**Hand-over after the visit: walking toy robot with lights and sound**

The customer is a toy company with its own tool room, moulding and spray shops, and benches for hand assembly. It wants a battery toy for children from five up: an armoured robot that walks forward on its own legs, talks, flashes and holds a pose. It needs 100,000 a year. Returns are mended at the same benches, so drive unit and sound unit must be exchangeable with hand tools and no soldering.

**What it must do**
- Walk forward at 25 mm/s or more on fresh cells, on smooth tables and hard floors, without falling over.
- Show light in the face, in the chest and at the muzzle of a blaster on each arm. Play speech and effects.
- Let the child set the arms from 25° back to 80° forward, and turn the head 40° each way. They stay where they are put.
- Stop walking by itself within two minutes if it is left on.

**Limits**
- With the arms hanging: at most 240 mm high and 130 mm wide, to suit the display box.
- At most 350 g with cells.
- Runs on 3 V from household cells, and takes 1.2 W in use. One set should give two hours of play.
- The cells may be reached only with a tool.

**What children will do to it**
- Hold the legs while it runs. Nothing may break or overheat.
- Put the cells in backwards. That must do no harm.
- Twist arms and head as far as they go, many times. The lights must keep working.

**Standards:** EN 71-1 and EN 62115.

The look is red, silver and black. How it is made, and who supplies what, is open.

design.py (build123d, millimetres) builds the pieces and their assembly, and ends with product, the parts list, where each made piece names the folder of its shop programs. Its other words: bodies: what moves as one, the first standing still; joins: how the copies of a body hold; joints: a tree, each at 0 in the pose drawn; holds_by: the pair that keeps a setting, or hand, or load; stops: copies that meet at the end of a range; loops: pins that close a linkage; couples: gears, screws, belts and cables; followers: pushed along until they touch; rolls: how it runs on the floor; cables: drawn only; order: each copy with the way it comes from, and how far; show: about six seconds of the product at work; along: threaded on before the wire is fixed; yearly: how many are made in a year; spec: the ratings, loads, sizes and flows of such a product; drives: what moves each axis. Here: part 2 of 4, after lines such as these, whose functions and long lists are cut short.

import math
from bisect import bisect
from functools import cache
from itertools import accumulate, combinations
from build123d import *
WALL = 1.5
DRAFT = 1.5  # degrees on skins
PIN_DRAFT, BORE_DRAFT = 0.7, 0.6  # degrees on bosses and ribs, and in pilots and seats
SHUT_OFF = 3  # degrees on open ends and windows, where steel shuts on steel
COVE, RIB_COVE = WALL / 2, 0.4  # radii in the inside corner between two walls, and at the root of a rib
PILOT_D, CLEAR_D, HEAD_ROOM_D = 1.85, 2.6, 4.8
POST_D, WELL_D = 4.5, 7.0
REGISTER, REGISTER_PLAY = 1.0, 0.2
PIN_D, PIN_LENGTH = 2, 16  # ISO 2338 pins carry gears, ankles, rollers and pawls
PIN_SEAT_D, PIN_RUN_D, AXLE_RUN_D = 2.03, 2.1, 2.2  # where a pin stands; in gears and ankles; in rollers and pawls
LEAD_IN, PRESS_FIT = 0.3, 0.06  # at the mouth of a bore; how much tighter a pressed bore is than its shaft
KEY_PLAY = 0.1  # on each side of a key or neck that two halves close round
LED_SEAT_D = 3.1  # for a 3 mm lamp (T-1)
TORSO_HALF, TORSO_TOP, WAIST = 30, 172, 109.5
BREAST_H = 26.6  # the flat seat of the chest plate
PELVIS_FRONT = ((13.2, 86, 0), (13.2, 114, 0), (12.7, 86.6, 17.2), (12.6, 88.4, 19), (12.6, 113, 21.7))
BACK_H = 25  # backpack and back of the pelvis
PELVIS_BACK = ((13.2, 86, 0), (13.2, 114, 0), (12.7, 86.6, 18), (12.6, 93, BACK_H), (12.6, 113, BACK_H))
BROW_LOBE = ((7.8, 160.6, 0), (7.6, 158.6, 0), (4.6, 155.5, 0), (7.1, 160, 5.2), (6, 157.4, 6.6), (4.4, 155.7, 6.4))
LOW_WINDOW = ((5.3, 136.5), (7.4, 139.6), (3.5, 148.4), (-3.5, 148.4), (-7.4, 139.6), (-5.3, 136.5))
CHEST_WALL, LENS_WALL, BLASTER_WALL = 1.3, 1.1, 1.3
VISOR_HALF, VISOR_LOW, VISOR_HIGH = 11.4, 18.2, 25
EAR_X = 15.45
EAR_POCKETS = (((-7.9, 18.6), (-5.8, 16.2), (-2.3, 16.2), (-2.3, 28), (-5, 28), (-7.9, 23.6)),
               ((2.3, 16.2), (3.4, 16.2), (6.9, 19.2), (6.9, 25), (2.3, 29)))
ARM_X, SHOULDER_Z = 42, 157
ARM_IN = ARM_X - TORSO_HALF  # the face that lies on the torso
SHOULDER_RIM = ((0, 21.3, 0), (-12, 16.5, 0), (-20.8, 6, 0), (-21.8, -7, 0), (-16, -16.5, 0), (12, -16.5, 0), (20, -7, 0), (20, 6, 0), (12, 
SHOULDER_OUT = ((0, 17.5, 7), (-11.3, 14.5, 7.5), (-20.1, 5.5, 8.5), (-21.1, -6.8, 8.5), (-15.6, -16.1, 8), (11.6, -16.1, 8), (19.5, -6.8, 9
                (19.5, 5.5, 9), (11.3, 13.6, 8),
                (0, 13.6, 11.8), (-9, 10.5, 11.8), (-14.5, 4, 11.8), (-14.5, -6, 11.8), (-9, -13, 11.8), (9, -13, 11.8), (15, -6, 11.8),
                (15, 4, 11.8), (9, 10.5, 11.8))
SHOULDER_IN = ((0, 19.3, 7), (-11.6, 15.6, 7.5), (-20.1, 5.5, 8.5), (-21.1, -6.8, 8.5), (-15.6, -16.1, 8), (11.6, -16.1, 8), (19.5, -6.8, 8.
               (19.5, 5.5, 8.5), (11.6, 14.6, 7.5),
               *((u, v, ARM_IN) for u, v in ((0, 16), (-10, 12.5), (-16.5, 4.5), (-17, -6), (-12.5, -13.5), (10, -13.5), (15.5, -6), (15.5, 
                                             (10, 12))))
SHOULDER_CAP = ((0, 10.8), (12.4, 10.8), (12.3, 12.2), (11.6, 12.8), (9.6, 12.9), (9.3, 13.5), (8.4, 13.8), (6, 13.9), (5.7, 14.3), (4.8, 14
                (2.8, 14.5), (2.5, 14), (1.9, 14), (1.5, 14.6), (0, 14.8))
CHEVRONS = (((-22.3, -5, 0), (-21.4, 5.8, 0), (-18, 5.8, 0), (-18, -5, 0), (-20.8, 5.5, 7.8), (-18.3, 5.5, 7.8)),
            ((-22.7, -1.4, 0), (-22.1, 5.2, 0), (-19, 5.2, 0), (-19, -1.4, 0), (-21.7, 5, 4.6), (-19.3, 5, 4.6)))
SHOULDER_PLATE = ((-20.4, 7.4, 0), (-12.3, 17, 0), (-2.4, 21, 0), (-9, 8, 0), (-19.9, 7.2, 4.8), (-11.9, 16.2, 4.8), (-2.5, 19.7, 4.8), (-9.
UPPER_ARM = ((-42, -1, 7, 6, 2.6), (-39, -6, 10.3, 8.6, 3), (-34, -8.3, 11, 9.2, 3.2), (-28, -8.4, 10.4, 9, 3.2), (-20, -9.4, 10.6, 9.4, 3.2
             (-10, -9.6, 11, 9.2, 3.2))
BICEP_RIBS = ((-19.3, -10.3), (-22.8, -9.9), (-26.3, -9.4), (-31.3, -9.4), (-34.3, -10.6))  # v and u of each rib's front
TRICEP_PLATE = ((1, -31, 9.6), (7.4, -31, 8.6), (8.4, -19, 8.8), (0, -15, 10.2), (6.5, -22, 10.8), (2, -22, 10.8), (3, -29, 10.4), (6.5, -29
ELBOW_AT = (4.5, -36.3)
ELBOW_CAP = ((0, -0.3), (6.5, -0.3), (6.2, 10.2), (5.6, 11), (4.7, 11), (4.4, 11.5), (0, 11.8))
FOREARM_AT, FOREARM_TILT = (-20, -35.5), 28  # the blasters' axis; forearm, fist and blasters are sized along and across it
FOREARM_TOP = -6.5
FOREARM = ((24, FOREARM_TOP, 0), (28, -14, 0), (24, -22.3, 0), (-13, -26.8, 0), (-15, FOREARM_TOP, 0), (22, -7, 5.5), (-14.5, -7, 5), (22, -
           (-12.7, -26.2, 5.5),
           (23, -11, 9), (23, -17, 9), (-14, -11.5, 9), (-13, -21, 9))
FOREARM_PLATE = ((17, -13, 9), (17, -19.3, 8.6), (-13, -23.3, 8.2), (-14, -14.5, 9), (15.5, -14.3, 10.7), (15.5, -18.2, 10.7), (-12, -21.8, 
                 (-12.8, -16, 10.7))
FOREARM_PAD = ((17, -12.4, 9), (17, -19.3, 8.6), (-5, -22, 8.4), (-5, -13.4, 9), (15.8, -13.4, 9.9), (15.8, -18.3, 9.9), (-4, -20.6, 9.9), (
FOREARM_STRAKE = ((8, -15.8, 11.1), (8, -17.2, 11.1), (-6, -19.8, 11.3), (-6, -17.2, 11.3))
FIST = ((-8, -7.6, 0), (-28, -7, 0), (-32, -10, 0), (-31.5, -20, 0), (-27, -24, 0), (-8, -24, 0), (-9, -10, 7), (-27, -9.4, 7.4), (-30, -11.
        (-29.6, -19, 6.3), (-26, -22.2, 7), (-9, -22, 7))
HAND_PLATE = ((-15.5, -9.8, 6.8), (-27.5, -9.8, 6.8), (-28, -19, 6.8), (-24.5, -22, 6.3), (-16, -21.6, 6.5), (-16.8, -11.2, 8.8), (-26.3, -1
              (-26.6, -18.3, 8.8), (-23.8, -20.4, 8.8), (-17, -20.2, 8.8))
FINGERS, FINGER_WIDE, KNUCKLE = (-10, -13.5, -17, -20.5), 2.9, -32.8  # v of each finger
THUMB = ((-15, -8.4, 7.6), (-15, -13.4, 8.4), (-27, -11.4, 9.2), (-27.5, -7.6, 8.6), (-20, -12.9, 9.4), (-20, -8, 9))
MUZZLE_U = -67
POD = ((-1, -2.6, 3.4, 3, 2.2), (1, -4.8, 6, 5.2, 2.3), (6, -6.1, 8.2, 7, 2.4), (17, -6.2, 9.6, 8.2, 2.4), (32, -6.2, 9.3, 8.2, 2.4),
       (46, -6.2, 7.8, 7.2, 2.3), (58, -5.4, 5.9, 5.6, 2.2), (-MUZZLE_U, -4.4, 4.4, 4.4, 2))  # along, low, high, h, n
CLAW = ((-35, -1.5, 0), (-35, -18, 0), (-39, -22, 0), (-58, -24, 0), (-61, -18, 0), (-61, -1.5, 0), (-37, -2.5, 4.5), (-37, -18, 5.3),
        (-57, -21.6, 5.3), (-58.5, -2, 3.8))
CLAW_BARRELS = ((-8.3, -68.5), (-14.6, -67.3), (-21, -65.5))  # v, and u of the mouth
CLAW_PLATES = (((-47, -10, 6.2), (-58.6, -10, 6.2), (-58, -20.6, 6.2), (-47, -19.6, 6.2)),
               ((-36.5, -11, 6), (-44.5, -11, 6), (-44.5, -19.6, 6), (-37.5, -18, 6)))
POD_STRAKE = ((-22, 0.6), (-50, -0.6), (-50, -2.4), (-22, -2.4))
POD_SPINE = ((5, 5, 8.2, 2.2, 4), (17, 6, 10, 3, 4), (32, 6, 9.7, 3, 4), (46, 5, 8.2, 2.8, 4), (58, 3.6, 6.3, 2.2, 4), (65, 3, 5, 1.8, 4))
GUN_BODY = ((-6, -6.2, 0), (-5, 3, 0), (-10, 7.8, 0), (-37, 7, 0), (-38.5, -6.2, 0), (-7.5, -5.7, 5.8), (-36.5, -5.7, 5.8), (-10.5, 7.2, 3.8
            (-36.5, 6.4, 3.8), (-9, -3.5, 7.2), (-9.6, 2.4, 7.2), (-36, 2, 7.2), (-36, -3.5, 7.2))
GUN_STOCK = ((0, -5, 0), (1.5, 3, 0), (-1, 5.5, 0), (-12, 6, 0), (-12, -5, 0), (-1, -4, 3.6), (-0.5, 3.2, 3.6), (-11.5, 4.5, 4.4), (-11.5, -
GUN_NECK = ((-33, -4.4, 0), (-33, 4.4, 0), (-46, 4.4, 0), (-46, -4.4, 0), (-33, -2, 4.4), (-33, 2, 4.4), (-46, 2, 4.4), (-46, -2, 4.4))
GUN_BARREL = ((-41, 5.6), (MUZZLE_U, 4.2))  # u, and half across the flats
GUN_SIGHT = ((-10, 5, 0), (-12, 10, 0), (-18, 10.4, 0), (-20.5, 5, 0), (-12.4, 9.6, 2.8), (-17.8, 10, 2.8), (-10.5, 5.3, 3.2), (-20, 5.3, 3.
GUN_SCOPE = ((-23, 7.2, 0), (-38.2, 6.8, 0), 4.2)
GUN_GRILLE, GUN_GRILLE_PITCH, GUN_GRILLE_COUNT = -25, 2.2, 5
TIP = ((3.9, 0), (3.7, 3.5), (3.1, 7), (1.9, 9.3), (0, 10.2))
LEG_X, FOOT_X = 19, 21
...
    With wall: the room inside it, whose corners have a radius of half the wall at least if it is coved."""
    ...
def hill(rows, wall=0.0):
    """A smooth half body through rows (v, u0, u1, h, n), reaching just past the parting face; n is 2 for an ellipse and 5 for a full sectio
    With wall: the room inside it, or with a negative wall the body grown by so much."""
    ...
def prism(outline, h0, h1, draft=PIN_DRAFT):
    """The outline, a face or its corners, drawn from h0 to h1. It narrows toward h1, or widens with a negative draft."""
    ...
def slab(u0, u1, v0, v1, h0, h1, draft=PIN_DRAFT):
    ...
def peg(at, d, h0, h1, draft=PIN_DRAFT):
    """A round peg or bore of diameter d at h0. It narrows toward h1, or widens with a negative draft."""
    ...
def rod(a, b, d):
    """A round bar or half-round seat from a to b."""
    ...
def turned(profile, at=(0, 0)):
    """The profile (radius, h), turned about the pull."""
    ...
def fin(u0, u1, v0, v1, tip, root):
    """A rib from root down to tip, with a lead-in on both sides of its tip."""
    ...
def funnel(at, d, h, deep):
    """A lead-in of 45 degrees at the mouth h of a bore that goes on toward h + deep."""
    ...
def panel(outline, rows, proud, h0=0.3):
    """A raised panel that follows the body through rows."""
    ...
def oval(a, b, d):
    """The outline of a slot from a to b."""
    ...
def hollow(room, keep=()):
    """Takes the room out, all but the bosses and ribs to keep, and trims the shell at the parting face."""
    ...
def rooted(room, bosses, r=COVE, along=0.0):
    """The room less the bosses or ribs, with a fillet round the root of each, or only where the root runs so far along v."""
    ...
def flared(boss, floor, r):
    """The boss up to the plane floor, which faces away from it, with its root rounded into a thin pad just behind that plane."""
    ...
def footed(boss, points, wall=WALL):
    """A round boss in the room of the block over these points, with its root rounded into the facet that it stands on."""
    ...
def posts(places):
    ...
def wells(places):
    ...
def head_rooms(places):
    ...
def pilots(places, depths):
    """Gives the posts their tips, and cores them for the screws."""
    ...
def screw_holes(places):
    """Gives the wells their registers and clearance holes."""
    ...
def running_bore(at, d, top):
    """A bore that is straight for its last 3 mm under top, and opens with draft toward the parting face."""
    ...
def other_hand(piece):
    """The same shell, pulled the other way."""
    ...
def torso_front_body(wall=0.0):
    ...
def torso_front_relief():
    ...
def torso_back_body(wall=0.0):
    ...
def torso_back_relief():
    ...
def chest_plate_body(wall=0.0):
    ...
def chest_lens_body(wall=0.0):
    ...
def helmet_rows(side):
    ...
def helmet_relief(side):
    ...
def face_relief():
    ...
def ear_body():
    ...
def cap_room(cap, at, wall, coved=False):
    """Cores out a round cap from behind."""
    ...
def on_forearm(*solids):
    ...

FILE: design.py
def arm_body(outer, wall=0.0):
    caps = [cap_room(ELBOW_CAP, ELBOW_AT, wall, not outer),
            *([peg((0, 0), 20 - 2 * wall, 8, SHOULDER_CAP[4][1] + 0.6 - wall, SHUT_OFF)] if outer else [])] if wall else []
    return [block(SHOULDER_RIM + (SHOULDER_OUT if outer else SHOULDER_IN), 2.6, wall), hill(UPPER_ARM, wall),
            *on_forearm(block(FOREARM, 1.6, wall, not outer), block(FIST, 1.8, wall, not outer)), *caps]


def arm_relief(outer):
    ribs = [block([(u, v - 1.3, 4), (u, v + 1.3, 4), (u + 2, v - 1.3, 7), (u + 2, v + 1.3, 7), (u + 5, v - 1.3, 7), (u + 5, v + 1.3, 7)], 0.8)
            for v, u in BICEP_RIBS]
    reach = (-26, 7.2) if outer else (-21, 8.6)
    fingers = [block([(u, v + s * FINGER_WIDE / 2, h) for s in (-1, 1) for u, h in ((KNUCKLE, 5), (KNUCKLE + 3.5, reach[1]), reach)], 1)
               for v in FINGERS[not outer:]]
    hand = [block(FOREARM_PLATE, 0.6), block(FOREARM_STRAKE), block(HAND_PLATE, 0.6)] if outer else [block(FOREARM_PAD, 0.6), block(THUMB, 1.4)]
    return [*map(block, CHEVRONS), block(SHOULDER_PLATE, 0.4), *ribs, turned(ELBOW_CAP, ELBOW_AT), *on_forearm(*fingers, *hand),
            *([turned(SHOULDER_CAP), block(TRICEP_PLATE, 0.5)] if outer else [])]


def pod(wall=0.0):
    return hill(POD, wall).moved(Rot(0, 0, 90))


def pod_blaster_body(wall=0.0):
    return [pod(wall), block(CLAW, 1, wall)]


def pod_blaster_relief():
    barrels = [s for v, u in CLAW_BARRELS for s in (rod((-56, v, 0), (u + 2.5, v, 0), 5.4), rod((-56, v, 0), (u, v, 0), 3.6))]
    on_pod = [hill(POD_SPINE), panel([(v, -u) for u, v in POD_STRAKE], POD, 0.6)]
    return [*barrels, *(block(plate, 0.5) for plate in CLAW_PLATES), *(s.moved(Rot(0, 0, 90)) for s in on_pod)]


def gun_blaster_body(wall=0.0):
    barrel = [(u, s * v * k, v * h) for u, v in GUN_BARREL for s in (-1, 1) for k, h in ((1, 0), (0.96, 0.42), (0.42, 1))]
    return [block(GUN_BODY, 0.8, wall), block(GUN_STOCK, 0.8, wall), block(GUN_NECK, 0, wall), block(barrel, 0.5, wall)]


def gun_blaster_relief():
    grille = [slab(u - 0.6, u + 0.6, -3.2, 1.6, 6.8, 7.7, 10) for u in (GUN_GRILLE - k * GUN_GRILLE_PITCH for k in range(GUN_GRILLE_COUNT))]
    return [block(GUN_SIGHT, 0.5), rod(*GUN_SCOPE), *grille]


def thigh_rows():
    return tuple((*row, THIGH_FULL) for row in THIGH)


def thigh_relief():
    rows = thigh_rows()
    ribs = [panel([(1, v - 0.7), (14, v - 0.7), (14, v + 0.7), (1, v + 0.7)], rows, 0.5, -0.2) for v in THIGH_RIBS]
    return [panel(THIGH_GUARD, rows, 0.5, -0.2), panel(THIGH_STRAKE, rows, 0.5), *ribs, turned(KNEE_CAP, KNEE_AT)]


def shin_body(outer, wall=0.0):
    return [block(SHIN_RIM + (SHIN_OUT if outer else SHIN_IN), 1.6, wall, not outer), hill(KNEE_PAD, wall), *([block(SHIN_FLARE, 1.2, wall)] if outer else [])]


def shin_relief(outer):
    calf = [block([(u, v + s, h) for s in (-1, 1)
                   for u, h in ((16.3 - lean, 11 - lean / 2), (11.5 - lean, 15.7 - v / 17), *([] if outer else [(1, 15.7 - v / 17)]))])
            for v in CALF_RIBS for lean in [max(v - 32, 0) / 6]]
    if outer:
        return [block(SHIN_PLATE, 0.5), hill(KNEE_RIDGE), block(SHIN_BADGE), *calf]
    bars = [block([(u, v + s * SHIN_BAR_WIDE / 2, h) for s in (-1, 1) for u, h in ((-22.7, 9.6), (-20, 12.6), (-18, 12.6))], 0.7) for v in SHIN_BARS]
    pipes = [block([(u + s * wide / 2, v, h) for s in (-1, 1) for u, v, h in (top, low)], 1.4) for top, low, wide in SHIN_PIPES]
    reliefs = [SHIN_SHIELD, *([(u, v + s) for u in (u0, u1) for s in (-0.9, 0.9)] for u0, u1, v in (ANKLE_BAND, *ANKLE_RIBS))]
    flat = [block([(u, v, 15.6 - v / 17) for u, v in outline]) for outline in reliefs]
    return [block(SHIN_PLATE, 0.5), hill(KNEE_RIDGE), *bars, *pipes, *calf, *flat]


def foot_body(wall=0.0):
    return [block(both(FOOT_RIM + FOOT_BASE), 1.6, wall), block(both(INSTEP), 1, wall), block(both(HEEL), 1, wall),
            block(both(ANKLE_COLLAR), 1, wall)]


def foot_relief():
    return [block(both(TOE_PLATE), 0.5), block(both(ANKLE_TONGUE)), block(both(SADDLE))]


def sole_body(wall=0.0):
    return [block(both(FOOT_RIM + SOLE), 1.6, wall, True)]


def sole_relief():
    u0, u1, half, high = SOLE_PAD
    return pair(*(slab(u0, u1, y - half, y + half, SOLE_THICK - 0.3, SOLE_THICK + high, 10) for y in ROLLER_Y))


# ======== The swivel of shoulders and neck

def swivel_peg(sizes, *lug_turns, cove=0.0):
    """Peg and flange along +h from the face that lies on the torso, with stop lugs at these angles from +u. The flange's faces are coned for draft."""
    (reach, root, tip), end, cone = sizes, PEG_LONG + FLANGE_THICK, 0.08
    sections = [Face.make_rect(wide, FLANGE_THICK - thinner, Plane.YZ.offset(u)).outer_wire()
                for u, wide, thinner in ((PEG_D / 2, root, 0.3), (reach, tip, 0.45))]
    lug = Solid.make_loft(sections, ruled=True).moved(Pos(0, 0, end - FLANGE_THICK / 2))
    flange = [(PEG_D / 2, PEG_LONG), (FLANGE_D / 2, PEG_LONG + cone), (FLANGE_D / 2, end - 0.4), (FLANGE_D / 2 - 0.3, end - cone - 0.04),
              (PEG_BORE / 4, end + cone), (0, end + cone)]
    spool = turned([(0, -1), (PEG_D / 2 + 2 * cove, -1), *([(PEG_D / 2 + 2 * cove, 0), (PEG_D / 2, 0)] if cove else []), *flange])
    spool = spool.fillet(cove, spool.faces().filter_by(GeomType.CYLINDER).sort_by(SortBy.AREA)[-1].edges().filter_by(GeomType.CIRCLE)) if cove else spool
    return spool.fuse(*(lug.moved(Rot(0, 0, turn)) for turn in lug_turns))


def lug_flank(sizes, along, swing):
    """A point on the leading flank of a lug that has swung so far: across, and along the lug's middle position."""
    reach, root, tip = sizes
    wide = root + (tip - root) * (along - PEG_D / 2) / (reach - PEG_D / 2)
    return polar(wide / 2, -swing, polar(along, 90 - swing))


def neck_stops():
    """Two ribs under the top of the front shell, which the neck's lug meets."""
    gap = lug_flank(NECK_LUG, NECK_LUG[0], HEAD_TURN)[0]
    return pair(slab(gap, gap + NECK_STOP, TORSO_TOP - PEG_LONG - FLANGE_THICK + 0.2, TORSO_TOP + 1, 4, 30, -PIN_DRAFT))


def shoulder_stops():
    """A wedge before and behind each shoulder's flange. At either end of the swing both lugs lie flat on a wedge."""
    inner, lean = TORSO_HALF - PEG_LONG - FLANGE_THICK, math.tan(math.radians(PIN_DRAFT))
    nose, heel = (lug_flank(ARM_LUG, along, (ARM_BACK + ARM_UP) / 2) for along in (FLANGE_D / 2 + 0.4, ARM_LUG[0] + 0.3))
    sections = [Wire.make_polygon([(u, SHOULDER_Z + s * half, h)
                                   for u, s in ((inner - h * lean, -1), (TORSO_HALF + 1, -1), (TORSO_HALF + 1, 1), (inner - h * lean, 1))])
                for h, half in (nose, heel, (30, heel[1] + 20 * lean))]
    return pair(Solid.make_loft(sections, ruled=True))


def swivel_holes():
    r = (PEG_D + PEG_PLAY) / 2
    shoulder = turned([(0, -3), (r, -3), (r, -LEAD_IN), (r + 2 * LEAD_IN, LEAD_IN), (0, LEAD_IN)]).moved(Pos(TORSO_HALF, SHOULDER_Z) * Rot(0, 90, 0))
    return [*pair(shoulder), rod((0, TORSO_TOP - 3, 0), (0, TORSO_TOP + 1, 0), 2 * r)]


def ring_ramps():
    """Inside each swivel's notch a cone, and beside it a ramp on the wall's edge: they wedge in under the ring instead of nipping it."""
    edge, reach = RING_RAMP - WALL, FLANGE_D / 2 + 1
    cone = Solid.make_cone((PEG_D + PEG_PLAY) / 2 + 1, (PEG_D + PEG_PLAY) / 2 - 0.1, 1.1, Plane.YZ.offset(edge - 1))
    ramp = Solid.extrude(Face(Wire.make_polygon([(u, -reach, h) for u, h in ((edge - 1, -0.2), (edge + 0.05, -0.2), (edge - 1, 3.5))])), (0, 2 * reach, 0))
    return [*pair(*(s.moved(Pos(TORSO_HALF, SHOULDER_Z)) for s in (cone, ramp))), *(s.moved(Pos(0, TORSO_TOP) * Rot(0, 0, 90)) for s in (cone, ramp))]


def wire_grip(v0, v1):
    """Half of the notch that pinches a pair of wires in the seam."""
    return slab(-2 * PAIR_HALF, 2 * PAIR_HALF, v0, v1, -1, WIRE_D / 2, 0)


# ======== Torso

def torso_front_notches():
    return [*swivel_holes(), *pair(slab(*HIP_GAP_U, 84, WAIST + 3, -1, HIP_GAP_FRONT, SHUT_OFF),
                                   slab(*LEVER_GAP_U, WAIST - 2, WAIST + 7, -1.2, LEVER_GAP_FRONT, SHUT_OFF))]


def torso_front_openings():
    return [prism(SOUND_WINDOW, SPEAKER_H - 1, 35, -SHUT_OFF), peg((0, CHEST_LAMP_V), LED_SEAT_D, CHEST_LAMP_H - 0.5, 35, 0),
            *(peg(at, POST_D + REGISTER_PLAY, BREAST_H - CHEST_POST_SUNK, 35, -3) for at in CHEST_SCREWS),
            *(peg(at, LENS_PEG_D + 0.05, BREAST_H - LENS_PEG_LONG - 0.2, 35, -DRAFT) for at in LENS_PEGS)]


def cheek_u(k=0):
    """Both faces of the cheek beside the gearbox, or with k = 1 of the rib beyond it."""
    inner = CASE_HALF + KEY_PLAY + k * (CHEEK_THICK + LEAD_SLIT)
    return inner, inner + CHEEK_THICK


@cache
def make_torso_front():
    clamp = SPEAKER_H - SPEAKER_RIM
    with BuildPart() as shell:
        add(torso_front_body() + torso_front_relief())
        # screw posts, the stops of shoulders and neck, the speaker's ring, bosses for lamp and lens, and the gearbox's props and cheeks
        ring = [peg((0, SPEAKER_V), SPEAKER_D + 2.8, clamp + 0.4, 35, -DRAFT), *(peg(at, WELL_D - 1, clamp, 35, -DRAFT) for at in CHEST_SCREWS),
                peg((0, CHEST_LAMP_V), WELL_D - 1.5, CHEST_LAMP_H, 35, -DRAFT), *(peg(at, POST_D - 0.5, SPEAKER_H - 0.7, 35, -DRAFT) for at in LENS_PEGS)]
        tie = slab(-1.6, 1.6, PELVIS_FRONT[0][1], TORSO_SCREWS[-1][1], -2, 30, -PIN_DRAFT)
        case = prism(CASE_LOWER, -5, 5, 0).moved(Plane.XZ.location.inverse() * Plane.YZ.location)
        props = [slab(-0.7, 0.7, v0, v1, 10, 30, -PIN_DRAFT).cut(case) for v0, v1 in CASE_PROPS]
        cheeks = pair(*(fin(*cheek_u(), v0, v1, tip, 30) for v0, v1, tip in FRONT_CHEEKS))
        hollow(torso_front_body(WALL), [*posts(TORSO_SCREWS), tie, *shoulder_stops(), *neck_stops(), *ring, *props, *cheeks])
        add(peg((0, SPEAKER_V), SPEAKER_D + 0.2, SPEAKER_H, clamp - 0.2, -DRAFT), mode=Mode.SUBTRACT)
        # ways for the swivels, the thighs, the sound and the chest plate's screws
        add(torso_front_notches() + torso_front_openings(), mode=Mode.SUBTRACT)
        add(ring_ramps(), mode=Mode.SUBTRACT)
        add([peg(at, CLEAR_D, clamp - 1, BREAST_H, 0) for at in CHEST_SCREWS], mode=Mode.SUBTRACT)
        pilots(TORSO_SCREWS, TORSO_PILOTS)
    return shell.part

def door_outline(play):
    half, (ear, low) = DOOR_HALF - play, DOOR_EAR
    tab = DOOR_TAB_WIDE / 2 + DOOR_PLAY - play
    side = [(ear - play, low + play), (ear - play, BAY_LOW - 0.4 + play), (half, BAY_LOW - 0.4 + play), (half, DOOR_TOP - play),
            (DOOR_TAB_U + tab, DOOR_TOP - play),
            (DOOR_TAB_U + tab, DOOR_TAB_ROOT - play), (DOOR_TAB_U - tab, DOOR_TAB_ROOT - play), (DOOR_TAB_U - tab, DOOR_TOP - play)]
    return side + [(-u, v) for u, v in side[::-1]]


def torso_back_notches():
    return [*swivel_holes(), *pair(slab(*HIP_GAP_U, 84, WAIST + 0.45, -1, HIP_GAP_BACK, SHUT_OFF))]


def torso_back_openings():
    """The battery bay with the ribs that hold its contacts and cradle the cells, the door's seat, and the holes for switch and screws."""
    ends = [(BAY_LOW + CONTACT_THICK + 0.15, BAY_LOW + CONTACT_THICK + 1.1), (BAY_HIGH - CONTACT_THICK - 1.1, BAY_HIGH - CONTACT_THICK - 0.15)]
    seats = [(BAY_LOW - 1, BAY_LOW + CONTACT_THICK + CONTACT_LIP), (BAY_HIGH - CONTACT_THICK - CONTACT_LIP, BAY_HIGH + 1)]
    ribs = [*pair(*(slab(BAY_HALF - COVE - CONTACT_LAP, BAY_HALF + 1, *v, BAY_FLOOR - 1, CONTACT_H + CONTACT_RIB_HIGH, 0) for v in ends),
                  *(slab(CONTACT_TAG_U - CONTACT_TAG[0], BAY_HALF + 1, *v, BAY_FLOOR - 1, CONTACT_H, 0) for v in seats)),
            slab(-0.7, 0.7, BAY_LOW - 1, BAY_LOW + 1.3, BAY_FLOOR - 1, DOOR_H - 2),
            flared(slab(-0.7, 0.7, BAY_LOW - 1, BAY_HIGH - 4, BAY_FLOOR - 1, CRADLE_H), Plane((0, (BAY_LOW + BAY_HIGH) / 2, BAY_FLOOR), z_dir=(0, 0, -1)), COVE),
            *pair(*(slab(2 * CELL_U - 0.7, BAY_HALF + 1, v - RIB / 2, v + RIB / 2, BAY_FLOOR - 1, CRADLE_H) for v in CELL_RIBS))]
    bay = slab(-BAY_HALF, BAY_HALF, BAY_LOW, BAY_HIGH, BAY_FLOOR, 35, -PIN_DRAFT)
    bay = bay.fillet(COVE, bay.edges() - bay.edges().group_by(Axis.Z)[-1]).cut(*ribs)
    tabs = pair(slab(DOOR_TAB_U - DOOR_TAB_WIDE / 2 - 0.3, DOOR_TAB_U + DOOR_TAB_WIDE / 2 + 0.3, BAY_HIGH - 1, DOOR_TAB_ROOT + 0.02, DOOR_H - 1.8, 35,
                     -PIN_DRAFT))
    slot = CONTACT_THICK + TAG_PLAY
    tags = pair(*(slab(CONTACT_TAG_U - CONTACT_TAG[0] / 2 - TAG_PLAY, CONTACT_TAG_U + CONTACT_TAG[0] / 2 + TAG_PLAY, v, v + slot,
                       BAY_FLOOR - BAY_WALL - 0.2, CONTACT_H + 0.5, 0) for v in (BAY_LOW, BAY_HIGH - slot)))
    reach, high = (SWITCH_THROW + SWITCH_KNOB) / 2 + KNOB_PLAY, SWITCH_KNOB / 2 + KNOB_PLAY
    return [bay, prism(door_outline(0), DOOR_H, 35, -PIN_DRAFT), *tabs, *tags, peg((0, DOOR_SCREW_V), KEEPER_D + 0.5, INSERT_H, 35, -3),
            peg((0, DOOR_SCREW_V), INSERT_D, INSERT_H - 4.4, 35, 0),
            slab(-reach, reach, SWITCH_V - high, SWITCH_V + high, DOOR_H - 0.3, 35, -PIN_DRAFT), *head_rooms(TORSO_SCREWS)]


@cache
def make_torso_back():
    floor, switch_posts = BAY_FLOOR - BAY_WALL, both([(SWITCH_EARS, SWITCH_V)])
    with BuildPart() as shell:
        add(torso_back_body() + torso_back_relief())
        # screw wells, the bay's box, the shoulders' stops, and bosses for the door's insert and the switch
        box = slab(-BAY_HALF - 1.7, BAY_HALF + 1.7, BAY_LOW - 1.6, BAY_HIGH + 1.45, floor, 35, -PIN_DRAFT)
        box = box.fillet(COVE + BAY_WALL, box.edges().group_by(Axis.Z)[0].filter_by(Axis.Y))
        ear = [slab(-DOOR_EAR[0] - 1.2, DOOR_EAR[0] + 1.2, DOOR_EAR[1] - 1.2, BAY_LOW, DOOR_H - 1.4, 35, -PIN_DRAFT),
               peg((0, DOOR_SCREW_V), WELL_D + 0.4, INSERT_H - 4.2, 35, -PIN_DRAFT)]
        collars, chest, pelvis = wells(TORSO_SCREWS[:2]), wells(TORSO_SCREWS[2:4]), footed(*wells(TORSO_SCREWS[4:]), both(PELVIS_BACK))
        rooms = torso_back_body(WALL)
        rooms[:2] = [s for room in rooms[:2] for s in rooted([room], [box], along=10)]
        hollow(rooted(rooms, chest),
               [*collars, pelvis, box, *shoulder_stops(), *ear, *(peg(at, POST_D, SWITCH_H, 35, -PIN_DRAFT) for at in switch_posts)])
        # the gearbox's keys, its cheeks with a pad under each of its edges, and the rib that makes the slit for the cells' leads
        (wide, thick), (v0, v1, tip) = CASE_KEY, BACK_CHEEK
        key = [(wide / 2, thick / 2), (0, thick / 2 + wide / 2 * math.tan(math.radians(SHUT_OFF))), (-wide / 2, thick / 2)]
        add([prism([(s * u, at + s * v) for s in (1, -1) for u, v in key], floor + 0.1, CASE_REAR - CASE_WALL, DRAFT) for at in CASE_KEYS])
        add([*pair(fin(*cheek_u(), v0, v1, tip, floor + 0.5), slab(CASE_HALF - 1.4, CASE_HALF + 0.5, v0 + 1, v1 - 1, floor + 0.5, CASE_REAR - 0.15)),
             fin(*cheek_u(1), v0, v1, tip, floor + 0.5)])
        # ways for the swivels and thighs; bay, door seat and switch slot
        add(torso_back_notches() + torso_back_openings(), mode=Mode.SUBTRACT)
        add(ring_ramps(), mode=Mode.SUBTRACT)
        add([peg(at, SWITCH_PILOT_D, SWITCH_H - 1, BACK_H - 1.1, BORE_DRAFT) for at in switch_posts], mode=Mode.SUBTRACT)
        screw_holes(TORSO_SCREWS)
    return other_hand(shell.part)


def make_battery_door():
    with BuildPart() as door:
        add(prism(door_outline(DOOR_PLAY), 0, WALL))
        # two tabs hook under the shell; two cross ribs hold the cells down, and three long ones keep the door from bowing
        add(pair(slab(DOOR_TAB_U - DOOR_TAB_WIDE / 2 + 0.1, DOOR_TAB_U + DOOR_TAB_WIDE / 2 - 0.1, BAY_HIGH + 0.1, DOOR_TAB_END, 0, -1.2, 0)))
        add([slab(-BAY_HALF + 1, BAY_HALF - 1, v - RIB / 2, v + RIB / 2, 0.5, -0.35, 0) for v in CELL_RIBS])
        add([slab(u - RIB / 2, u + RIB / 2, BAY_LOW + 1.8, BAY_HIGH - 1.5, 0.2, -deep) for u, deep in DOOR_RIBS])
        with Locations((0, DOOR_SCREW_V, WALL)):
            Hole(1.1)
        mirror(about=Plane.XY, mode=Mode.REPLACE)
    return door.part


def contact_outline(bridge):
    """Corners (u, v, radius) of a flat contact for one cell, or of the bridge across both. Its tags go through the bay's floor."""
    u0, u1, long = (COVE - BAY_HALF if bridge else 0.9), BAY_HALF - COVE, CONTACT_TAG[1]
    tags = [(u + s * CONTACT_TAG[0] / 2, v, r) for u in (-CONTACT_TAG_U, CONTACT_TAG_U) if u > u0
            for s, v, r in ((-1, 0, 0.25), (-1, -long, 0.6), (1, -long, 0.6), (1, 0, 0.25))]
    return [(u0, 0, 0.8), *tags, (u1, 0, 0.8), (u1, CONTACT_HIGH, 0.8), (u0, CONTACT_HIGH, 0.8)]


def contact_blank(corners):
    with BuildPart() as plate:
        with BuildSketch() as outline:
            Polygon(*(c[:2] for c in corners), align=None)
            for u, v, r in corners:
                fillet(outline.vertices().sort_by_distance((u, v))[0], r)
        extrude(amount=CONTACT_THICK)
    return plate.part


def make_contact(corners):
    """The blank with its tags bent toward -h, as they are set after fitting."""
    blank, axis = contact_blank(corners), Axis((0, -TAG_SHANK, -TAG_BEND_R), (1, 0, 0))
    bent = math.radians(TAG_BEND) * (TAG_BEND_R + CONTACT_THICK / 2)
    with BuildPart() as plate:
        add(blank)
        split(bisect_by=Plane.XZ.offset(TAG_SHANK), keep=Keep.BOTTOM)
        add([Solid.revolve(end, TAG_BEND, axis) for end in plate.faces().group_by(Axis.Y)[0]])
        add([tag.moved(Pos(0, bent, 0)).rotate(axis, TAG_BEND) for tag in blank.intersect(slab(-20, 20, -10, -TAG_SHANK - bent, -1, 1, 0)).solids()])
    return plate.part


def make_end_contact():
    return make_contact(contact_outline(False))


def make_bridge_contact():
    return make_contact(contact_outline(True))


def make_cell_spring():
    with BuildPart() as spring:
        with BuildSketch():
            Circle(SPRING_D / 2)
            Circle(SPRING_D / 2 - SPRING_WIRE, mode=Mode.SUBTRACT)
        extrude(amount=SPRING_FITTED)
    return spring.part


def lens_flange(play):
    side = [(u + play, v + play * (1 if v > BROW_LOBE[2][1] else -1)) for u, v in LENS_FLANGE]
    return prism(side + [(-u, v) for u, v in side[::-1]], -1, LENS_WALL + play, 0)


def chest_plate_openings():
    slots = pair(*(prism(oval(a, b, SOUND_SLOT_WIDE), 1.6, 12, -SHUT_OFF) for a, b in SOUND_SLOTS))
    return [*slots, prism(LOW_WINDOW, 1.6, 12, -SHUT_OFF)]


def make_chest_plate():
    with BuildPart() as plate:
        add(chest_plate_body())
        hollow(chest_plate_body(CHEST_WALL), posts(CHEST_SCREWS))
        # a notch for the lens's flange, the window for its low lobe, and the slots in front of the speaker
        add([lens_flange(KEY_PLAY), *chest_plate_openings()], mode=Mode.SUBTRACT)
        add([peg(at, POST_D - 0.1, 0.5, -CHEST_POST_SUNK) for at in CHEST_SCREWS])
        add([peg(at, PILOT_D, -2, 3.9, BORE_DRAFT) for at in CHEST_SCREWS], mode=Mode.SUBTRACT)
    return plate.part


def make_chest_lens():
    with BuildPart() as lens:
        add([*chest_lens_body(), lens_flange(0)])
        hollow([*chest_lens_body(LENS_WALL), block(both(LENS_BRIDGE), 0, LENS_WALL, True)],
               [peg(at, LENS_PEG_D + 0.5, -2, 10, -PIN_DRAFT) for at in LENS_PEGS])
        add([peg(at, LENS_PEG_D, 0.5, -LENS_PEG_LONG, DRAFT) for at in LENS_PEGS])
    return lens.part


# ======== Head

NECK = Rot(90, 0, 0)  # turns the swivel's +h down the neck


def ear_notches():
    return pair(slab(EAR_X - 3.5, EAR_X + 1, EAR_V - EAR_NECK / 2 - KEY_PLAY, EAR_V + EAR_NECK / 2 + KEY_PLAY, -1, EAR_WIDE / 2 + KEY_PLAY, 0))


def helmet_notches():
    return [*ear_notches(), rod((0, NECK_GRIP_V, 0), (0, -PEG_LONG - FLANGE_THICK - 1, 0), PEG_BORE), wire_grip(0, 3)]


def visor_outline(grow, lip=0.0):
    with BuildSketch(mode=Mode.PRIVATE) as outline:
        with Locations((0, (VISOR_LOW + VISOR_HIGH) / 2)):
            RectangleRounded(2 * (VISOR_HALF + grow), VISOR_HIGH - VISOR_LOW + 2 * (grow + lip), 1.2)
    return outline.face()


def visor_window():
    return prism(visor_outline(0.1), 8, 30, -PIN_DRAFT)


def neck(lug):
    return [swivel_peg(NECK_LUG, lug).moved(NECK), rod((0, 0, 0), (0, 1.2, 0), FLANGE_D - 1)]


def make_helmet_front():
    with BuildPart() as shell:
        add([hill(helmet_rows(0)), *helmet_relief(0), *face_relief(), *neck(90)])
        hollow([hill(helmet_rows(0), WALL)], posts(HEAD_SCREWS))
        add([*helmet_notches(), visor_window()], mode=Mode.SUBTRACT)
        pilots(HEAD_SCREWS, HEAD_PILOTS)
    return shell.part


def make_helmet_back():
    with BuildPart() as shell:
        add([hill(helmet_rows(1)), *helmet_relief(1), *neck(-90)])
        hollow([hill(helmet_rows(1), WALL)], wells(HEAD_SCREWS))
        add([*helmet_notches(), *head_rooms(HEAD_SCREWS)], mode=Mode.SUBTRACT)
        screw_holes(HEAD_SCREWS)
    return other_hand(shell.part)


def make_visor():
    rows, middle = helmet_rows(0), (0, (VISOR_LOW + VISOR_HIGH) / 2)
    with BuildPart() as visor:
        # the pane stands in the window, and a lip lies behind the helmet's wall above and below it
        add(prism(visor_outline(0), VISOR_FOOT, 30).intersect(hill(rows, VISOR_SUNK)).solids())
        add(prism(visor_outline(-1, VISOR_LIP + 1), VISOR_FOOT, 30).intersect(hill(rows, WALL + 0.08)).solids())
        # the lamp's socket
        add(hill(rows, WALL + 1.2).cut(peg(middle, LED_SEAT_D + 2, VISOR_LAMP_H, 30, -PIN_DRAFT)), mode=Mode.SUBTRACT)
        add(peg(middle, LED_SEAT_D, VISOR_LAMP_H - 1, VISOR_LAMP_H + 4.5, 0), mode=Mode.SUBTRACT)
    return visor.part


def ear_pockets():
    return [prism(outline, -1, 3.2, 3) for outline in EAR_POCKETS]


@cache
def make_left_antenna():
    with BuildPart() as ear:
        add(ear_body())
        hollow(ear_pockets())
        # the keyed peg that the helmet's halves close round
        add(slab(-EAR_WIDE / 2, EAR_WIDE / 2, EAR_V - EAR_NECK / 2, EAR_V + EAR_NECK / 2, 0.5, -EAR_GRIP - 0.5, 0))
        add(slab(-EAR_WIDE / 2, EAR_WIDE / 2, EAR_V - EAR_HEAD / 2, EAR_V + EAR_HEAD / 2, -EAR_GRIP, -EAR_GRIP - WALL, 0))
        add(peg((0, EAR_V), PILOT_D, -4, 3.4, BORE_DRAFT), mode=Mode.SUBTRACT)
    return ear.part


def make_right_antenna():
    return other_hand(make_left_antenna())


# ======== Arms and blasters

def arm_wells():
    """Both with a fillet at the root."""
    return [footed(*wells([SHOULDER_SCREW]), SHOULDER_RIM + SHOULDER_IN), *on_forearm(footed(*wells([FOREARM_SCREW]), FOREARM))]


def arm_screws():
    turn = math.radians(FOREARM_TILT)
    u, v = FOREARM_SCREW
    return SHOULDER_SCREW, (FOREARM_AT[0] + u * math.cos(turn) - v * math.sin(turn), FOREARM_AT[1] + u * math.sin(turn) + v * math.cos(turn))


def arm_notches():
    """The rooms for the neck and the foot of each mount, and the notch in the wires' grip."""
    neck, foot, under = MOUNT_NECK / 2 + KEY_PLAY, MOUNT_FOOT / 2 + 2 * KEY_PLAY, FOREARM_TOP - MOUNT_PAD
    rooms = on_forearm(*(s for u in MOUNTS
                         for s in (slab(u - neck, u + neck, under - 1, FOREARM_TOP + 1, MOUNT_HALF + KEY_PLAY, -1, -SHUT_OFF),
                                   slab(u - foot, u + foot, under - 2.2, under, -1.2, MOUNT_HALF + 0.3))))
    return [*rooms, wire_grip(ARM_GRIP_V - RIB, ARM_GRIP_V + RIB)]


def mount_land():
    """Levels the top of the fist under the blaster."""
    return on_forearm(slab(MOUNTS[1] - MOUNT_FOOT / 2 - WALL, MOUNTS[1] + MOUNT_FOOT / 2 + WALL, FOREARM_TOP - 4, FOREARM_TOP, -0.4,
                           MOUNT_HALF + 0.3 + WALL))


def mount_pads():
    """They thicken the wall round each mount; a rib through the screw's post keeps the fist's halves from spreading,
    and one in the shoulder grips the wires."""
    pads = [slab(u - MOUNT_FOOT / 2 - 1.3, u + MOUNT_FOOT / 2 + 1.3, FOREARM_TOP - MOUNT_PAD - 0.3, FOREARM_TOP + 2, -2, 30, -PIN_DRAFT)
            for u in MOUNTS]
    grip = slab(-2.5, 2.5, ARM_GRIP_V - RIB / 2, ARM_GRIP_V + RIB / 2, -2, 30, -PIN_DRAFT)
    return [*on_forearm(*pads, prism(oval(*FOREARM_RIB, WALL), -2, 30, -PIN_DRAFT)), grip]


def arm_inner_openings():
    return [*head_rooms(arm_screws()), peg((0, 0), PEG_BORE, ARM_IN - WALL - 0.3, 30, -PIN_DRAFT)]


@cache
def make_left_arm_outer():
    with BuildPart() as shell:
        add(arm_body(True) + arm_relief(True) + mount_land())
        hollow(arm_body(True, WALL), posts([*arm_screws(), ELBOW_AT]) + mount_pads())
        add(arm_notches(), mode=Mode.SUBTRACT)
        pilots(arm_screws(), (8.5, 7.5))
        add(peg(ELBOW_AT, DOWEL_D + REGISTER_PLAY, -1, 8), mode=Mode.SUBTRACT)
    return shell.part


@cache
def make_right_arm_inner():
    with BuildPart() as shell:
        add([*arm_body(False), *arm_relief(False), *mount_land(),
             swivel_peg(ARM_LUG, *((ARM_UP - ARM_BACK) / 2 + k for k in (90, 270)), cove=PEG_COVE).moved(Pos(0, 0, ARM_IN))])
        hollow(arm_body(False, WALL), [*arm_wells(), *mount_pads(), peg(ELBOW_AT, DOWEL_D + 1, -2, 30, -PIN_DRAFT)])
        add(arm_notches() + arm_inner_openings(), mode=Mode.SUBTRACT)
        screw_holes(arm_screws())
        add(peg(ELBOW_AT, DOWEL_D, 0.5, -2.5, 2))
    return shell.part


def make_right_arm_outer():
    return other_hand(make_left_arm_outer())


def make_left_arm_inner():
    return other_hand(make_right_arm_inner())


def blaster_mount(u):
    """A saddle that lies on the arm, and the T that the arm's halves close round."""
    under = FOREARM_TOP - MOUNT_GRIP
    return [slab(u - MOUNT_FOOT / 2, u + MOUNT_FOOT / 2, FOREARM_TOP, -3, -0.4, MOUNT_HALF + 0.3, 0),
            slab(u - MOUNT_NECK / 2, u + MOUNT_NECK / 2, under - 0.5, -4, -0.4, MOUNT_HALF, 0),
            slab(u - MOUNT_FOOT / 2, u + MOUNT_FOOT / 2, under - WALL, under, -0.4, MOUNT_HALF, 0)]


def blaster_notches():
    """The way for the lamp's wires, and the seat of the tip."""
    return [rod((MOUNTS[0], -2, 0), (MOUNTS[0], FOREARM_TOP - MOUNT_GRIP - WALL - 1, 0), MOUNT_BORE),
            rod((MUZZLE_U - 1, 0, 0), (MUZZLE_U + 3, 0, 0), TIP_STEM_D + 2 * KEY_PLAY),
            rod((MUZZLE_U + TIP_STEM - 0.1, 0, 0), (MUZZLE_U + TIP_STEM + TIP_FLANGE + 0.3, 0, 0), TIP_FLANGE_D + 0.2),
            slab(MUZZLE_U - 1, MUZZLE_U + TIP_STEM + 0.5, -TIP_FLANGE_D / 2 + 0.05, TIP_FLANGE_D / 2 - 0.05, -1, TIP_KEY / 2 + KEY_PLAY, 0)]


def blaster_half(body, relief, screws, depths=None):
    """With the pilots' depths: the outer half. Without: the inner one, which the screws go through."""
    with BuildPart() as shell:
        add([*body(), *relief(), *(s for u in MOUNTS for s in blaster_mount(u))])
        hollow(body(BLASTER_WALL), posts(screws) if depths else wells(screws))
        add(blaster_notches() + ([] if depths else head_rooms(screws)), mode=Mode.SUBTRACT)
        if depths:
            pilots(screws, depths)
        else:
            screw_holes(screws)
    return shell.part


def make_right_blaster_inner():
    return blaster_half(pod_blaster_body, pod_blaster_relief, POD_SCREWS)


def make_right_blaster_outer():
    return other_hand(blaster_half(pod_blaster_body, pod_blaster_relief, POD_SCREWS, (6, 5.6, 4.8)))


def make_left_blaster_inner():
    return other_hand(blaster_half(gun_blaster_body, gun_blaster_relief, GUN_SCREWS))


def make_left_blaster_outer():
    return blaster_half(gun_blaster_body, gun_blaster_relief, GUN_SCREWS, (5.6, 5.6))


def make_blaster_tip():
    back = -TIP_STEM - TIP_FLANGE
    with BuildPart() as tip:
        with BuildSketch(Plane.XZ):
            with BuildLine():
                Spline(*TIP, tangents=((-0.03, 1), (-1, 0)))
                Polyline(TIP[-1], (0, TIP_BORE_DEEP), (1, TIP_BORE_DEEP - 0.6), (LED_SEAT_D / 2, TIP_BORE_DEEP - 3), (LED_SEAT_D / 2, back),
                         (TIP_FLANGE_D / 2, back),
                         (TIP_FLANGE_D / 2, -TIP_STEM), (TIP_STEM_D / 2, -TIP_STEM), (TIP_STEM_D / 2, 0), TIP[0])
            make_face()
        revolve(axis=Axis.Z)
        # two keys lie in the blaster's seam
        add([slab(-TIP_KEY / 2, TIP_KEY / 2, s * (LED_SEAT_D / 2 + 0.3), s * (TIP_FLANGE_D / 2 - 0.15), -TIP_STEM - 0.5, 0.5, 0) for s in (-1, 1)])
    return tip.part


# ======== Legs

HIP, LINK_TOP = (HIP_Y, HIP_Z), (HIP_Y + LINK_SPAN, HIP_Z)
ANKLE, LINK_FOOT = (HIP_Y, ANKLE_Z), (HIP_Y + LINK_SPAN, ANKLE_Z)


def thigh_openings(outer):
    cuts = [slab(-30, 30, 30, THIGH_END, -1, 20, -SHUT_OFF), *(peg(at, THIGH_PEG_D + 0.1, 4, 20, 0) for at in THIGH_PEGS)]
    return cuts if outer else [*cuts, *head_rooms(THIGH_SCREWS), prism(rod_slot(0.5), -1, 20, -PIN_DRAFT)]


def clip_way():
    """The clip's room between the hubs, and the slit in the thigh's top through which it is pushed on."""
    return prism(oval(HIP, (HIP_Y, THIGH[-1][0] + 1), CLIP_D + 0.6), -1, CLIP_THICK + 2 * CLIP_PLAY, SHUT_OFF)


def rod_slot(grow):
    """The rear rod's way through the swinging thigh."""
    return oval(*((LINK_TOP[0], HIP_Z + s * LINK_SPAN * CRANK_R / CRANK_ABOVE_HIP) for s in (-1, 1)), ROD_D + grow)


def thigh_crown():
    """The root of the lever, under the waist."""
    return slab(HIP_Y - LEVER_WIDE[0] / 2, HIP_Y + LEVER_WIDE[0] / 2, HIP_Z, THIGH[-1][0] + 0.4, -0.4, LEVER_H + LEVER_THICK + 0.4, DRAFT)


def lever_outline():
    root, top = THIGH[-1][0] - 1, CRANK[1] + CRANK_R
    with BuildSketch(mode=Mode.PRIVATE) as outline:
        with BuildLine():
            flanks = Polyline(*((HIP_Y + s * wide / 2, v)
                                for s, wide, v in ((-1, LEVER_WIDE[1], top), (-1, LEVER_WIDE[0] - 0.6, root), (1, LEVER_WIDE[0] - 0.6, root),
                                                   (1, LEVER_WIDE[1], top))))
            ThreePointArc(flanks @ 1, (HIP_Y, top + LEVER_WIDE[1] / 2), flanks @ 0)
        make_face()
    return outline.face()


@cache
def make_left_thigh_outer():
    with BuildPart() as shell:
        add([hill(thigh_rows()), *thigh_relief()])
        # screw posts, the hip's hub, and the guide of the link's eye
        rim, room = FOOT_X - LEG_X + LINK_THICK / 2 + EYE_PLAY, LINK_EYES[0] + 2 * EYE_PLAY - ROD_D
        guide = prism(rod_slot(room + 2 * RIB + 0.6), rim, 30, -PIN_DRAFT).cut(prism(rod_slot(room), rim - 1, 31, BORE_DRAFT))
        hollow([hill(thigh_rows(), WALL), cap_room(KNEE_CAP, KNEE_AT, WALL)],
               [*posts(THIGH_SCREWS), peg(HIP, ROD_RUN_D + 2.6, -2, 30, -PIN_DRAFT), guide])
        add([*thigh_openings(True), peg(HIP, ROD_RUN_D, ROD_HALF - LEG_X + 0.4, -1, -BORE_DRAFT), peg(HIP, ROD_D - 0.6, 0, 8.5)], mode=Mode.SUBTRACT)
        add(funnel(HIP, ROD_RUN_D + 0.1, 0, LEAD_IN), mode=Mode.SUBTRACT)
        pilots(THIGH_SCREWS, THIGH_PILOTS)
    return shell.part


@cache
def make_right_thigh_inner():
    with BuildPart() as shell:
        add([hill(thigh_rows()), *thigh_relief(), thigh_crown(), peg(HIP, ROD_RUN_D + 3.4, 5, LEG_X - CASE_HALF - 0.2, 3)])
        # screw wells, the hip's hub with two ribs up to the lever, and the guide round the rear rod
        ribs = [prism(oval(*((HIP_Y + s * u, v) for u, v in LEVER_RIB), 2), -2, 30, -PIN_DRAFT) for s in (-1, 1)]
        hollow([hill(thigh_rows(), WALL)],
               [*wells(THIGH_SCREWS), peg(HIP, ROD_RUN_D + 2.6, -2, 30, -PIN_DRAFT), *ribs,
                prism(rod_slot(2.8), EYE_LONG / 2 - FOOT_X + LEG_X + EYE_PLAY, 30, -PIN_DRAFT)])
        # the slotted lever that the crank swings
        with BuildSketch(Plane.XY.offset(LEVER_H)):
            add(lever_outline())
            with Locations(CRANK):
                SlotCenterToCenter(2 * CRANK_R + 0.6, CRANK_PIN_D + SLOT_PLAY, rotation=90, mode=Mode.SUBTRACT)
        extrude(amount=LEVER_THICK)
        chamfer(shell.faces(Select.LAST).filter_by(Plane.XY).sort_by(Axis.Z)[-1].inner_wires()[0].edges(), LEAD_IN)
        add(slab(HIP_Y - LEVER_WIDE[0] / 2 + 0.5, HIP_Y + LEVER_WIDE[0] / 2 - 0.5, THIGH[-1][0] - 0.6, THIGH[-1][0] + 0.55, LEVER_H + 0.5, 0))
        add([*thigh_openings(False), running_bore(HIP, ROD_RUN_D, LEG_X - CASE_HALF - 0.2), clip_way()], mode=Mode.SUBTRACT)
        add(funnel(HIP, ROD_RUN_D, LEG_X - CASE_HALF - 0.2, -LEAD_IN), mode=Mode.SUBTRACT)
        screw_holes(THIGH_SCREWS)
    return shell.part


def make_right_thigh_outer():
    return other_hand(make_left_thigh_outer())


def make_left_thigh_inner():
    return other_hand(make_right_thigh_inner())


def shin_openings(outer):
    hem = Face(Wire([*(Edge.make_three_point_arc(*HEM[k:k + 3]) for k in (1, 3, 5)),
                     *Wire.make_polygon([HEM[-2], HEM[-1], (HEM[-1][0], 0), (HEM[0][0], 0), *HEM[:2]], close=False).edges()]))
    return [prism(SHIN_TOP, -1, 25, -SHUT_OFF), prism(hem, -1, 25, -SHUT_OFF), peg(KNEE_AT, 2 * KNEE_CAP[1][0] + 0.3, -1, 25, -PIN_DRAFT),
            *([] if outer else head_rooms(SHIN_SCREWS))]


def shin_half(outer):
    middle = (FOOT_X - LEG_X) * (1 if outer else -1)
    pin_end = middle + PIN_LENGTH / 2 + 0.2
    with BuildPart() as shell:
        add(shin_body(outer) + shin_relief(outer))
        # pegs for the thigh, the boss of the ankle's pin, and the pad that keeps the link's pin in
        pegs = [s for at in THIGH_PEGS for s in (peg(at, THIGH_PEG_D - 0.05, 5.4, 30, -BORE_DRAFT), peg(at, POST_D, 8.3, 30, -PIN_DRAFT))]
        ankle = [peg(ANKLE, POST_D, middle + ANKLE_LUG_U[1] + 0.4, 30, -PIN_DRAFT),
                 prism(oval(*((LINK_FOOT[0], ANKLE_Z + s * 1.3) for s in (-1, 1)), 2), pin_end, 30, -PIN_DRAFT)]
        bosses = posts(SHIN_SCREWS) if outer else [*wells(SHIN_SCREWS[:1]), footed(*wells(SHIN_SCREWS[1:]), SHIN_RIM + SHIN_IN)]
        hollow(shin_body(outer, WALL), [*bosses, *pegs, *ankle])
        add([*shin_openings(outer), peg(ANKLE, PIN_SEAT_D, 1, pin_end, 0)], mode=Mode.SUBTRACT)
        add(funnel(ANKLE, PIN_SEAT_D, middle + ANKLE_LUG_U[1] + 0.4, LEAD_IN), mode=Mode.SUBTRACT)
        if outer:
            pilots(SHIN_SCREWS, SHIN_PILOTS)
        else:
            screw_holes(SHIN_SCREWS)
    return shell.part


@cache
def make_left_shin_outer():
    return shin_half(True)


@cache
def make_right_shin_inner():
    return shin_half(False)


def make_right_shin_outer():
    return other_hand(make_left_shin_outer())


def make_left_shin_inner():
    return other_hand(make_right_shin_inner())


def make_levelling_link():
    """Bowed forward to pass inside the knee. Its origin is midway between its eyes."""
    half = (HIP_Z - ANKLE_Z) / 2
    path = ((0, half), (0, half - 5), (-LINK_BOW, half - 18), (-LINK_BOW, 18 - half), (0, 5 - half), (0, -half))
    with BuildPart() as link:
        with BuildSketch():
            Polygon(*((u + LINK_WIDE / 2, v) for u, v in path[::-1]), *((u - LINK_WIDE / 2, v) for u, v in path), align=None)
            with Locations(path[-1]):
                Circle(LINK_EYES[1] / 2)
        extrude(amount=LINK_THICK / 2, both=True)
        add([peg(path[0], LINK_EYES[0], 0, s * EYE_LONG / 2) for s in (-1, 1)])
        with Locations(path[0]):
            Hole(ROD_RUN_D / 2)
        with Locations(path[-1]):
            Hole(PIN_RUN_D / 2)
        add([funnel(at, d, s * long / 2, -s * deep) for s in (-1, 1)
             for at, d, long, deep in ((path[0], ROD_RUN_D, EYE_LONG, EYE_FUNNEL), (path[-1], PIN_RUN_D, LINK_THICK, LEAD_IN))], mode=Mode.SUBTRACT)
    return link.part


# ======== Feet

def ankle_bores(u0, u1):
    """The shin's pin turns in the foot, and the link's stands in it."""
    return [rod((u0, y, z - SOLE_TOP), (u1, y, z - SOLE_TOP), d) for (y, z), d in ((ANKLE, PIN_RUN_D), (LINK_FOOT, PIN_SEAT_D))]


def make_foot():
    high = ANKLE_Z - SOLE_TOP + 3
    with BuildPart() as shell:
        add(foot_body() + foot_relief())
        # two cheeks carry the pins of shin and link
        add(pair(block([(u, v, h) for u in ANKLE_LUG_U
                        for v, h in ((HIP_Y - 3, high - 1.4), (HIP_Y - 1.4, high), (LINK_FOOT[0] + 1.4, high), (LINK_FOOT[0] + 3, high - 1.4))])))
        # ribs hold the axles down in the sole
        ribs = pair(*(slab(*CRADLE_U, y - 2, y + 2, -2, 30, -PIN_DRAFT) for y in (*ROLLER_Y, PAWL_Y)))
        hollow(foot_body(WALL), [*posts(FOOT_SCREWS), *ribs])
        add(ankle_bores(-PIN_LENGTH / 2, PIN_LENGTH / 2), mode=Mode.SUBTRACT)
        pilots(FOOT_SCREWS, FOOT_PILOTS)
    return shell.part


def sole_openings():
    return [*head_rooms(FOOT_SCREWS),
            *(slab(-CRADLE_U[0] - 0.02, CRADLE_U[0] + 0.02, y - 5.9, y + 5.9, SOLE_THICK - WALL - 0.2, 10, -SHUT_OFF) for y in ROLLER_Y)]

def make_sole():
    stop, axles = PIN_LENGTH / 2 + 0.2, (*ROLLER_Y, PAWL_Y)
    with BuildPart() as shell:
        add(sole_body() + sole_relief())
        # ribs with a notch for each axle, and stops at the axles' ends
        ribs = pair(*(slab(*CRADLE_U, y0, y1, -2, 10, -PIN_DRAFT) for y0, y1 in ((FOOT_RIM[0][1], PAWL_Y + 3.5), (ROLLER_Y[1] - 7, FOOT_RIM[1][1]))),
                    *(slab(stop, stop + RIB, y - 2, y + 2, -2, 10, -PIN_DRAFT) for y in axles))
        hollow(rooted(rooted(sole_body(WALL), wells(FOOT_SCREWS)), ribs, RIB_COVE))
        add([slab(-stop + 1, stop - 1, y - PIN_D / 2 - 0.03, y + PIN_D / 2 + 0.03, -1, SOLE_TOP - ROLLER_Z + PIN_D / 2 + 0.03, 0) for y in axles],
            mode=Mode.SUBTRACT)
        add(sole_openings(), mode=Mode.SUBTRACT)
        screw_holes(FOOT_SCREWS)
    return other_hand(shell.part)


def make_roller():
    pitch = 360 / RATCHET_TEETH
    with BuildPart() as roller:
        Cylinder(HUB_D / 2, HUB_LONG)
        with BuildSketch():
            RegularPolygon(TYRE_SEAT / 2, 6, major_radius=False)
        extrude(amount=ROLLER_WIDE / 2, both=True)
        # ratchet teeth between the two tyres
        with BuildSketch():
            Polygon(*(polar(r, RATCHET_PHASE + k * pitch - hook) for k in range(RATCHET_TEETH)
                      for r, hook in ((RATCHET_ROOT, 0), (RATCHET_TIP, RATCHET_HOOK))), align=None)
        extrude(amount=ROLLER_WIDE / 2 - TYRE_WIDE, both=True)
        Hole(AXLE_RUN_D / 2)
    return roller.part


def make_tyre():
    """It is stretched over the roller's hexagon."""
    with BuildPart() as tyre:
        Cylinder(TYRE_D / 2, TYRE_WIDE)
        fillet(tyre.edges().filter_by(GeomType.CIRCLE), 0.5)
        with BuildSketch():
            RegularPolygon(TYRE_BORE / 2, 6, major_radius=False)
        extrude(amount=TYRE_WIDE, both=True, mode=Mode.SUBTRACT)
    return tyre.part


def make_pawl():
    """Its own weight lays it on the ratchet."""
    with BuildPart() as pawl:
        with BuildSketch():
            Polygon(*PAWL_FINGER, align=None)
        extrude(amount=PAWL_THICK / 2, both=True)
        Cylinder(PAWL_HUB_D / 2, HUB_LONG)
        Hole(AXLE_RUN_D / 2)
    return pawl.part


# ======== Gearbox

def shafts():
    """Crankshaft, the three gear pins and the motor."""
    places = [(HIP_Y, HIP_Z + CRANK_ABOVE_HIP)]
    for teeth, lean in zip(STAGES, STAGE_LEANS):
        places.append(polar(MODULE * sum(teeth) / 2, 90 - lean, places[-1]))
    return places


CRANK, *GEAR_PINS, MOTOR = shafts()
*BOARD_POSTS, BOARD_REST = [(BOARD_AT[0] + u, BOARD_AT[1] + v) for u, v in (*BOARD_SCREWS, BOARD_PROP)]
CRANK_X = CASE_HALF + CRANK_PLAY
CRANKSHAFT_HALF = CRANK_X + CRANK_THICK - 0.1


def cut_of(teeth):
    """Shift and thinning of a pinion's teeth, or of a wheel's."""
    return (SHIFT, 0) if teeth < 17 else (-SHIFT, BACKLASH)


def tip_radius(teeth):
    return MODULE * (teeth / 2 + cut_of(teeth)[0] + 1)


def spur(teeth):
    """The outline of an involute gear with a tooth on +u. Each flank is an arc through three points of the involute."""
    angle, (shift, thinning) = math.radians(PRESSURE_ANGLE), cut_of(teeth)
    base, root, tip = MODULE * teeth / 2 * math.cos(angle), MODULE * (teeth / 2 + shift - 1.25), tip_radius(teeth)
    start, edges = max(base, root), []

    def flank(r, k, side):
        press = math.acos(min(base / r, 1))
        half = (math.pi / 2 + 2 * shift * math.tan(angle) - thinning / MODULE) / teeth + math.tan(angle) - angle - math.tan(press) + press
        return polar(r, 360 * k / teeth + side * math.degrees(half))
    for k in range(teeth):
        edges += [Edge.make_three_point_arc(*(flank(r, k, side) for r in (start, (start + tip) / 2, tip))) for side in (-1, 1)]
        edges += [Edge.make_line(flank(tip, k, -1), flank(tip, k, 1)), Edge.make_line(flank(root, k, 1), flank(root, k + 1, -1))]
        edges += [Edge.make_line(flank(root, k, side), flank(start, k, side)) for side in (-1, 1) if start > root]
    return Face(Wire(edges))


def clutch_teeth(face, reach, play=0.0):
    """Radial ridges that stand on the face at this h."""
    half = [CLUTCH_LAND / 2 + play + (CLUTCH_HIGH - h) / math.tan(math.radians(CLUTCH_FLANK)) for h in (-0.1, CLUTCH_HIGH + play)]
    section = [(-half[0], -0.1), (half[0], -0.1), (half[1], CLUTCH_HIGH + play), (-half[1], CLUTCH_HIGH + play)]
    start = CLUTCH_FROM - 5 * play
    ridge = Solid.extrude(Face(Wire.make_polygon([(start, v, face + h) for v, h in section])), (reach - start, 0, 0))
    return [ridge.moved(Rot(0, 0, k * 360 / CLUTCH_TEETH)) for k in range(CLUTCH_TEETH)]


def make_crank_gear():
    """A cup that rides on the sleeve of the clutch's plate. It slides back along its pinion when the clutch lets go."""
    with BuildPart() as gear:
        add(prism(spur(STAGES[0][1]), 0, CRANK_WHEEL_THICK, 0))
        add(peg((0, 0), CLUTCH_D + 0.4, CLUTCH_WEB, CRANK_WHEEL_THICK + 1, -DRAFT), mode=Mode.SUBTRACT)
        add(clutch_teeth(CLUTCH_WEB, CLUTCH_D / 2 + 0.5))
        Hole((CLUTCH_SLEEVE_D + CLUTCH_PLAY) / 2)
    return gear.part


def make_clutch_plate():
    """It is pressed over the crankshaft's knurl until its sleeve stands on the collar."""
    face = CLUTCH_FITTED + CLUTCH_WEB
    with BuildPart() as plate:
        add([peg((0, 0), CLUTCH_D, face, face + CLUTCH_THICK, 0), peg((0, 0), CLUTCH_SLEEVE_D, face, 0, BORE_DRAFT)])
        add([notch.cut(peg((0, 0), CLUTCH_SLEEVE_D, 0, face, 0)) for notch in clutch_teeth(face, CLUTCH_D, 0.02)], mode=Mode.SUBTRACT)
        Hole((SHAFT_D - PRESS_FIT) / 2)
        add(funnel((0, 0), SHAFT_D - PRESS_FIT, 0, LEAD_IN), mode=Mode.SUBTRACT)
    return plate.part


def make_clutch_spring():
    return make_sleeve(CLUTCH_SPRING_D, CLUTCH_SPRING_D - 2 * CLUTCH_WIRE, CLUTCH_FITTED)


def compound_gear(wheel, pinion, long):
    with BuildPart() as gear:
        add(prism(spur(wheel), 0, WHEEL_THICK, 0))
        add(prism(spur(pinion), 0, -long, 0))
        Hole(PIN_RUN_D / 2)
        add(funnel((0, 0), PIN_RUN_D, -long, LEAD_IN), mode=Mode.SUBTRACT)
    return gear.part


def make_idler_gear():
    return compound_gear(STAGES[1][1], STAGES[0][0], PINION_LONG)


def make_first_gear():
    return compound_gear(STAGES[3][1], STAGES[2][0], WHEEL_X[3] - WHEEL_X[2] + GEAR_GAP)
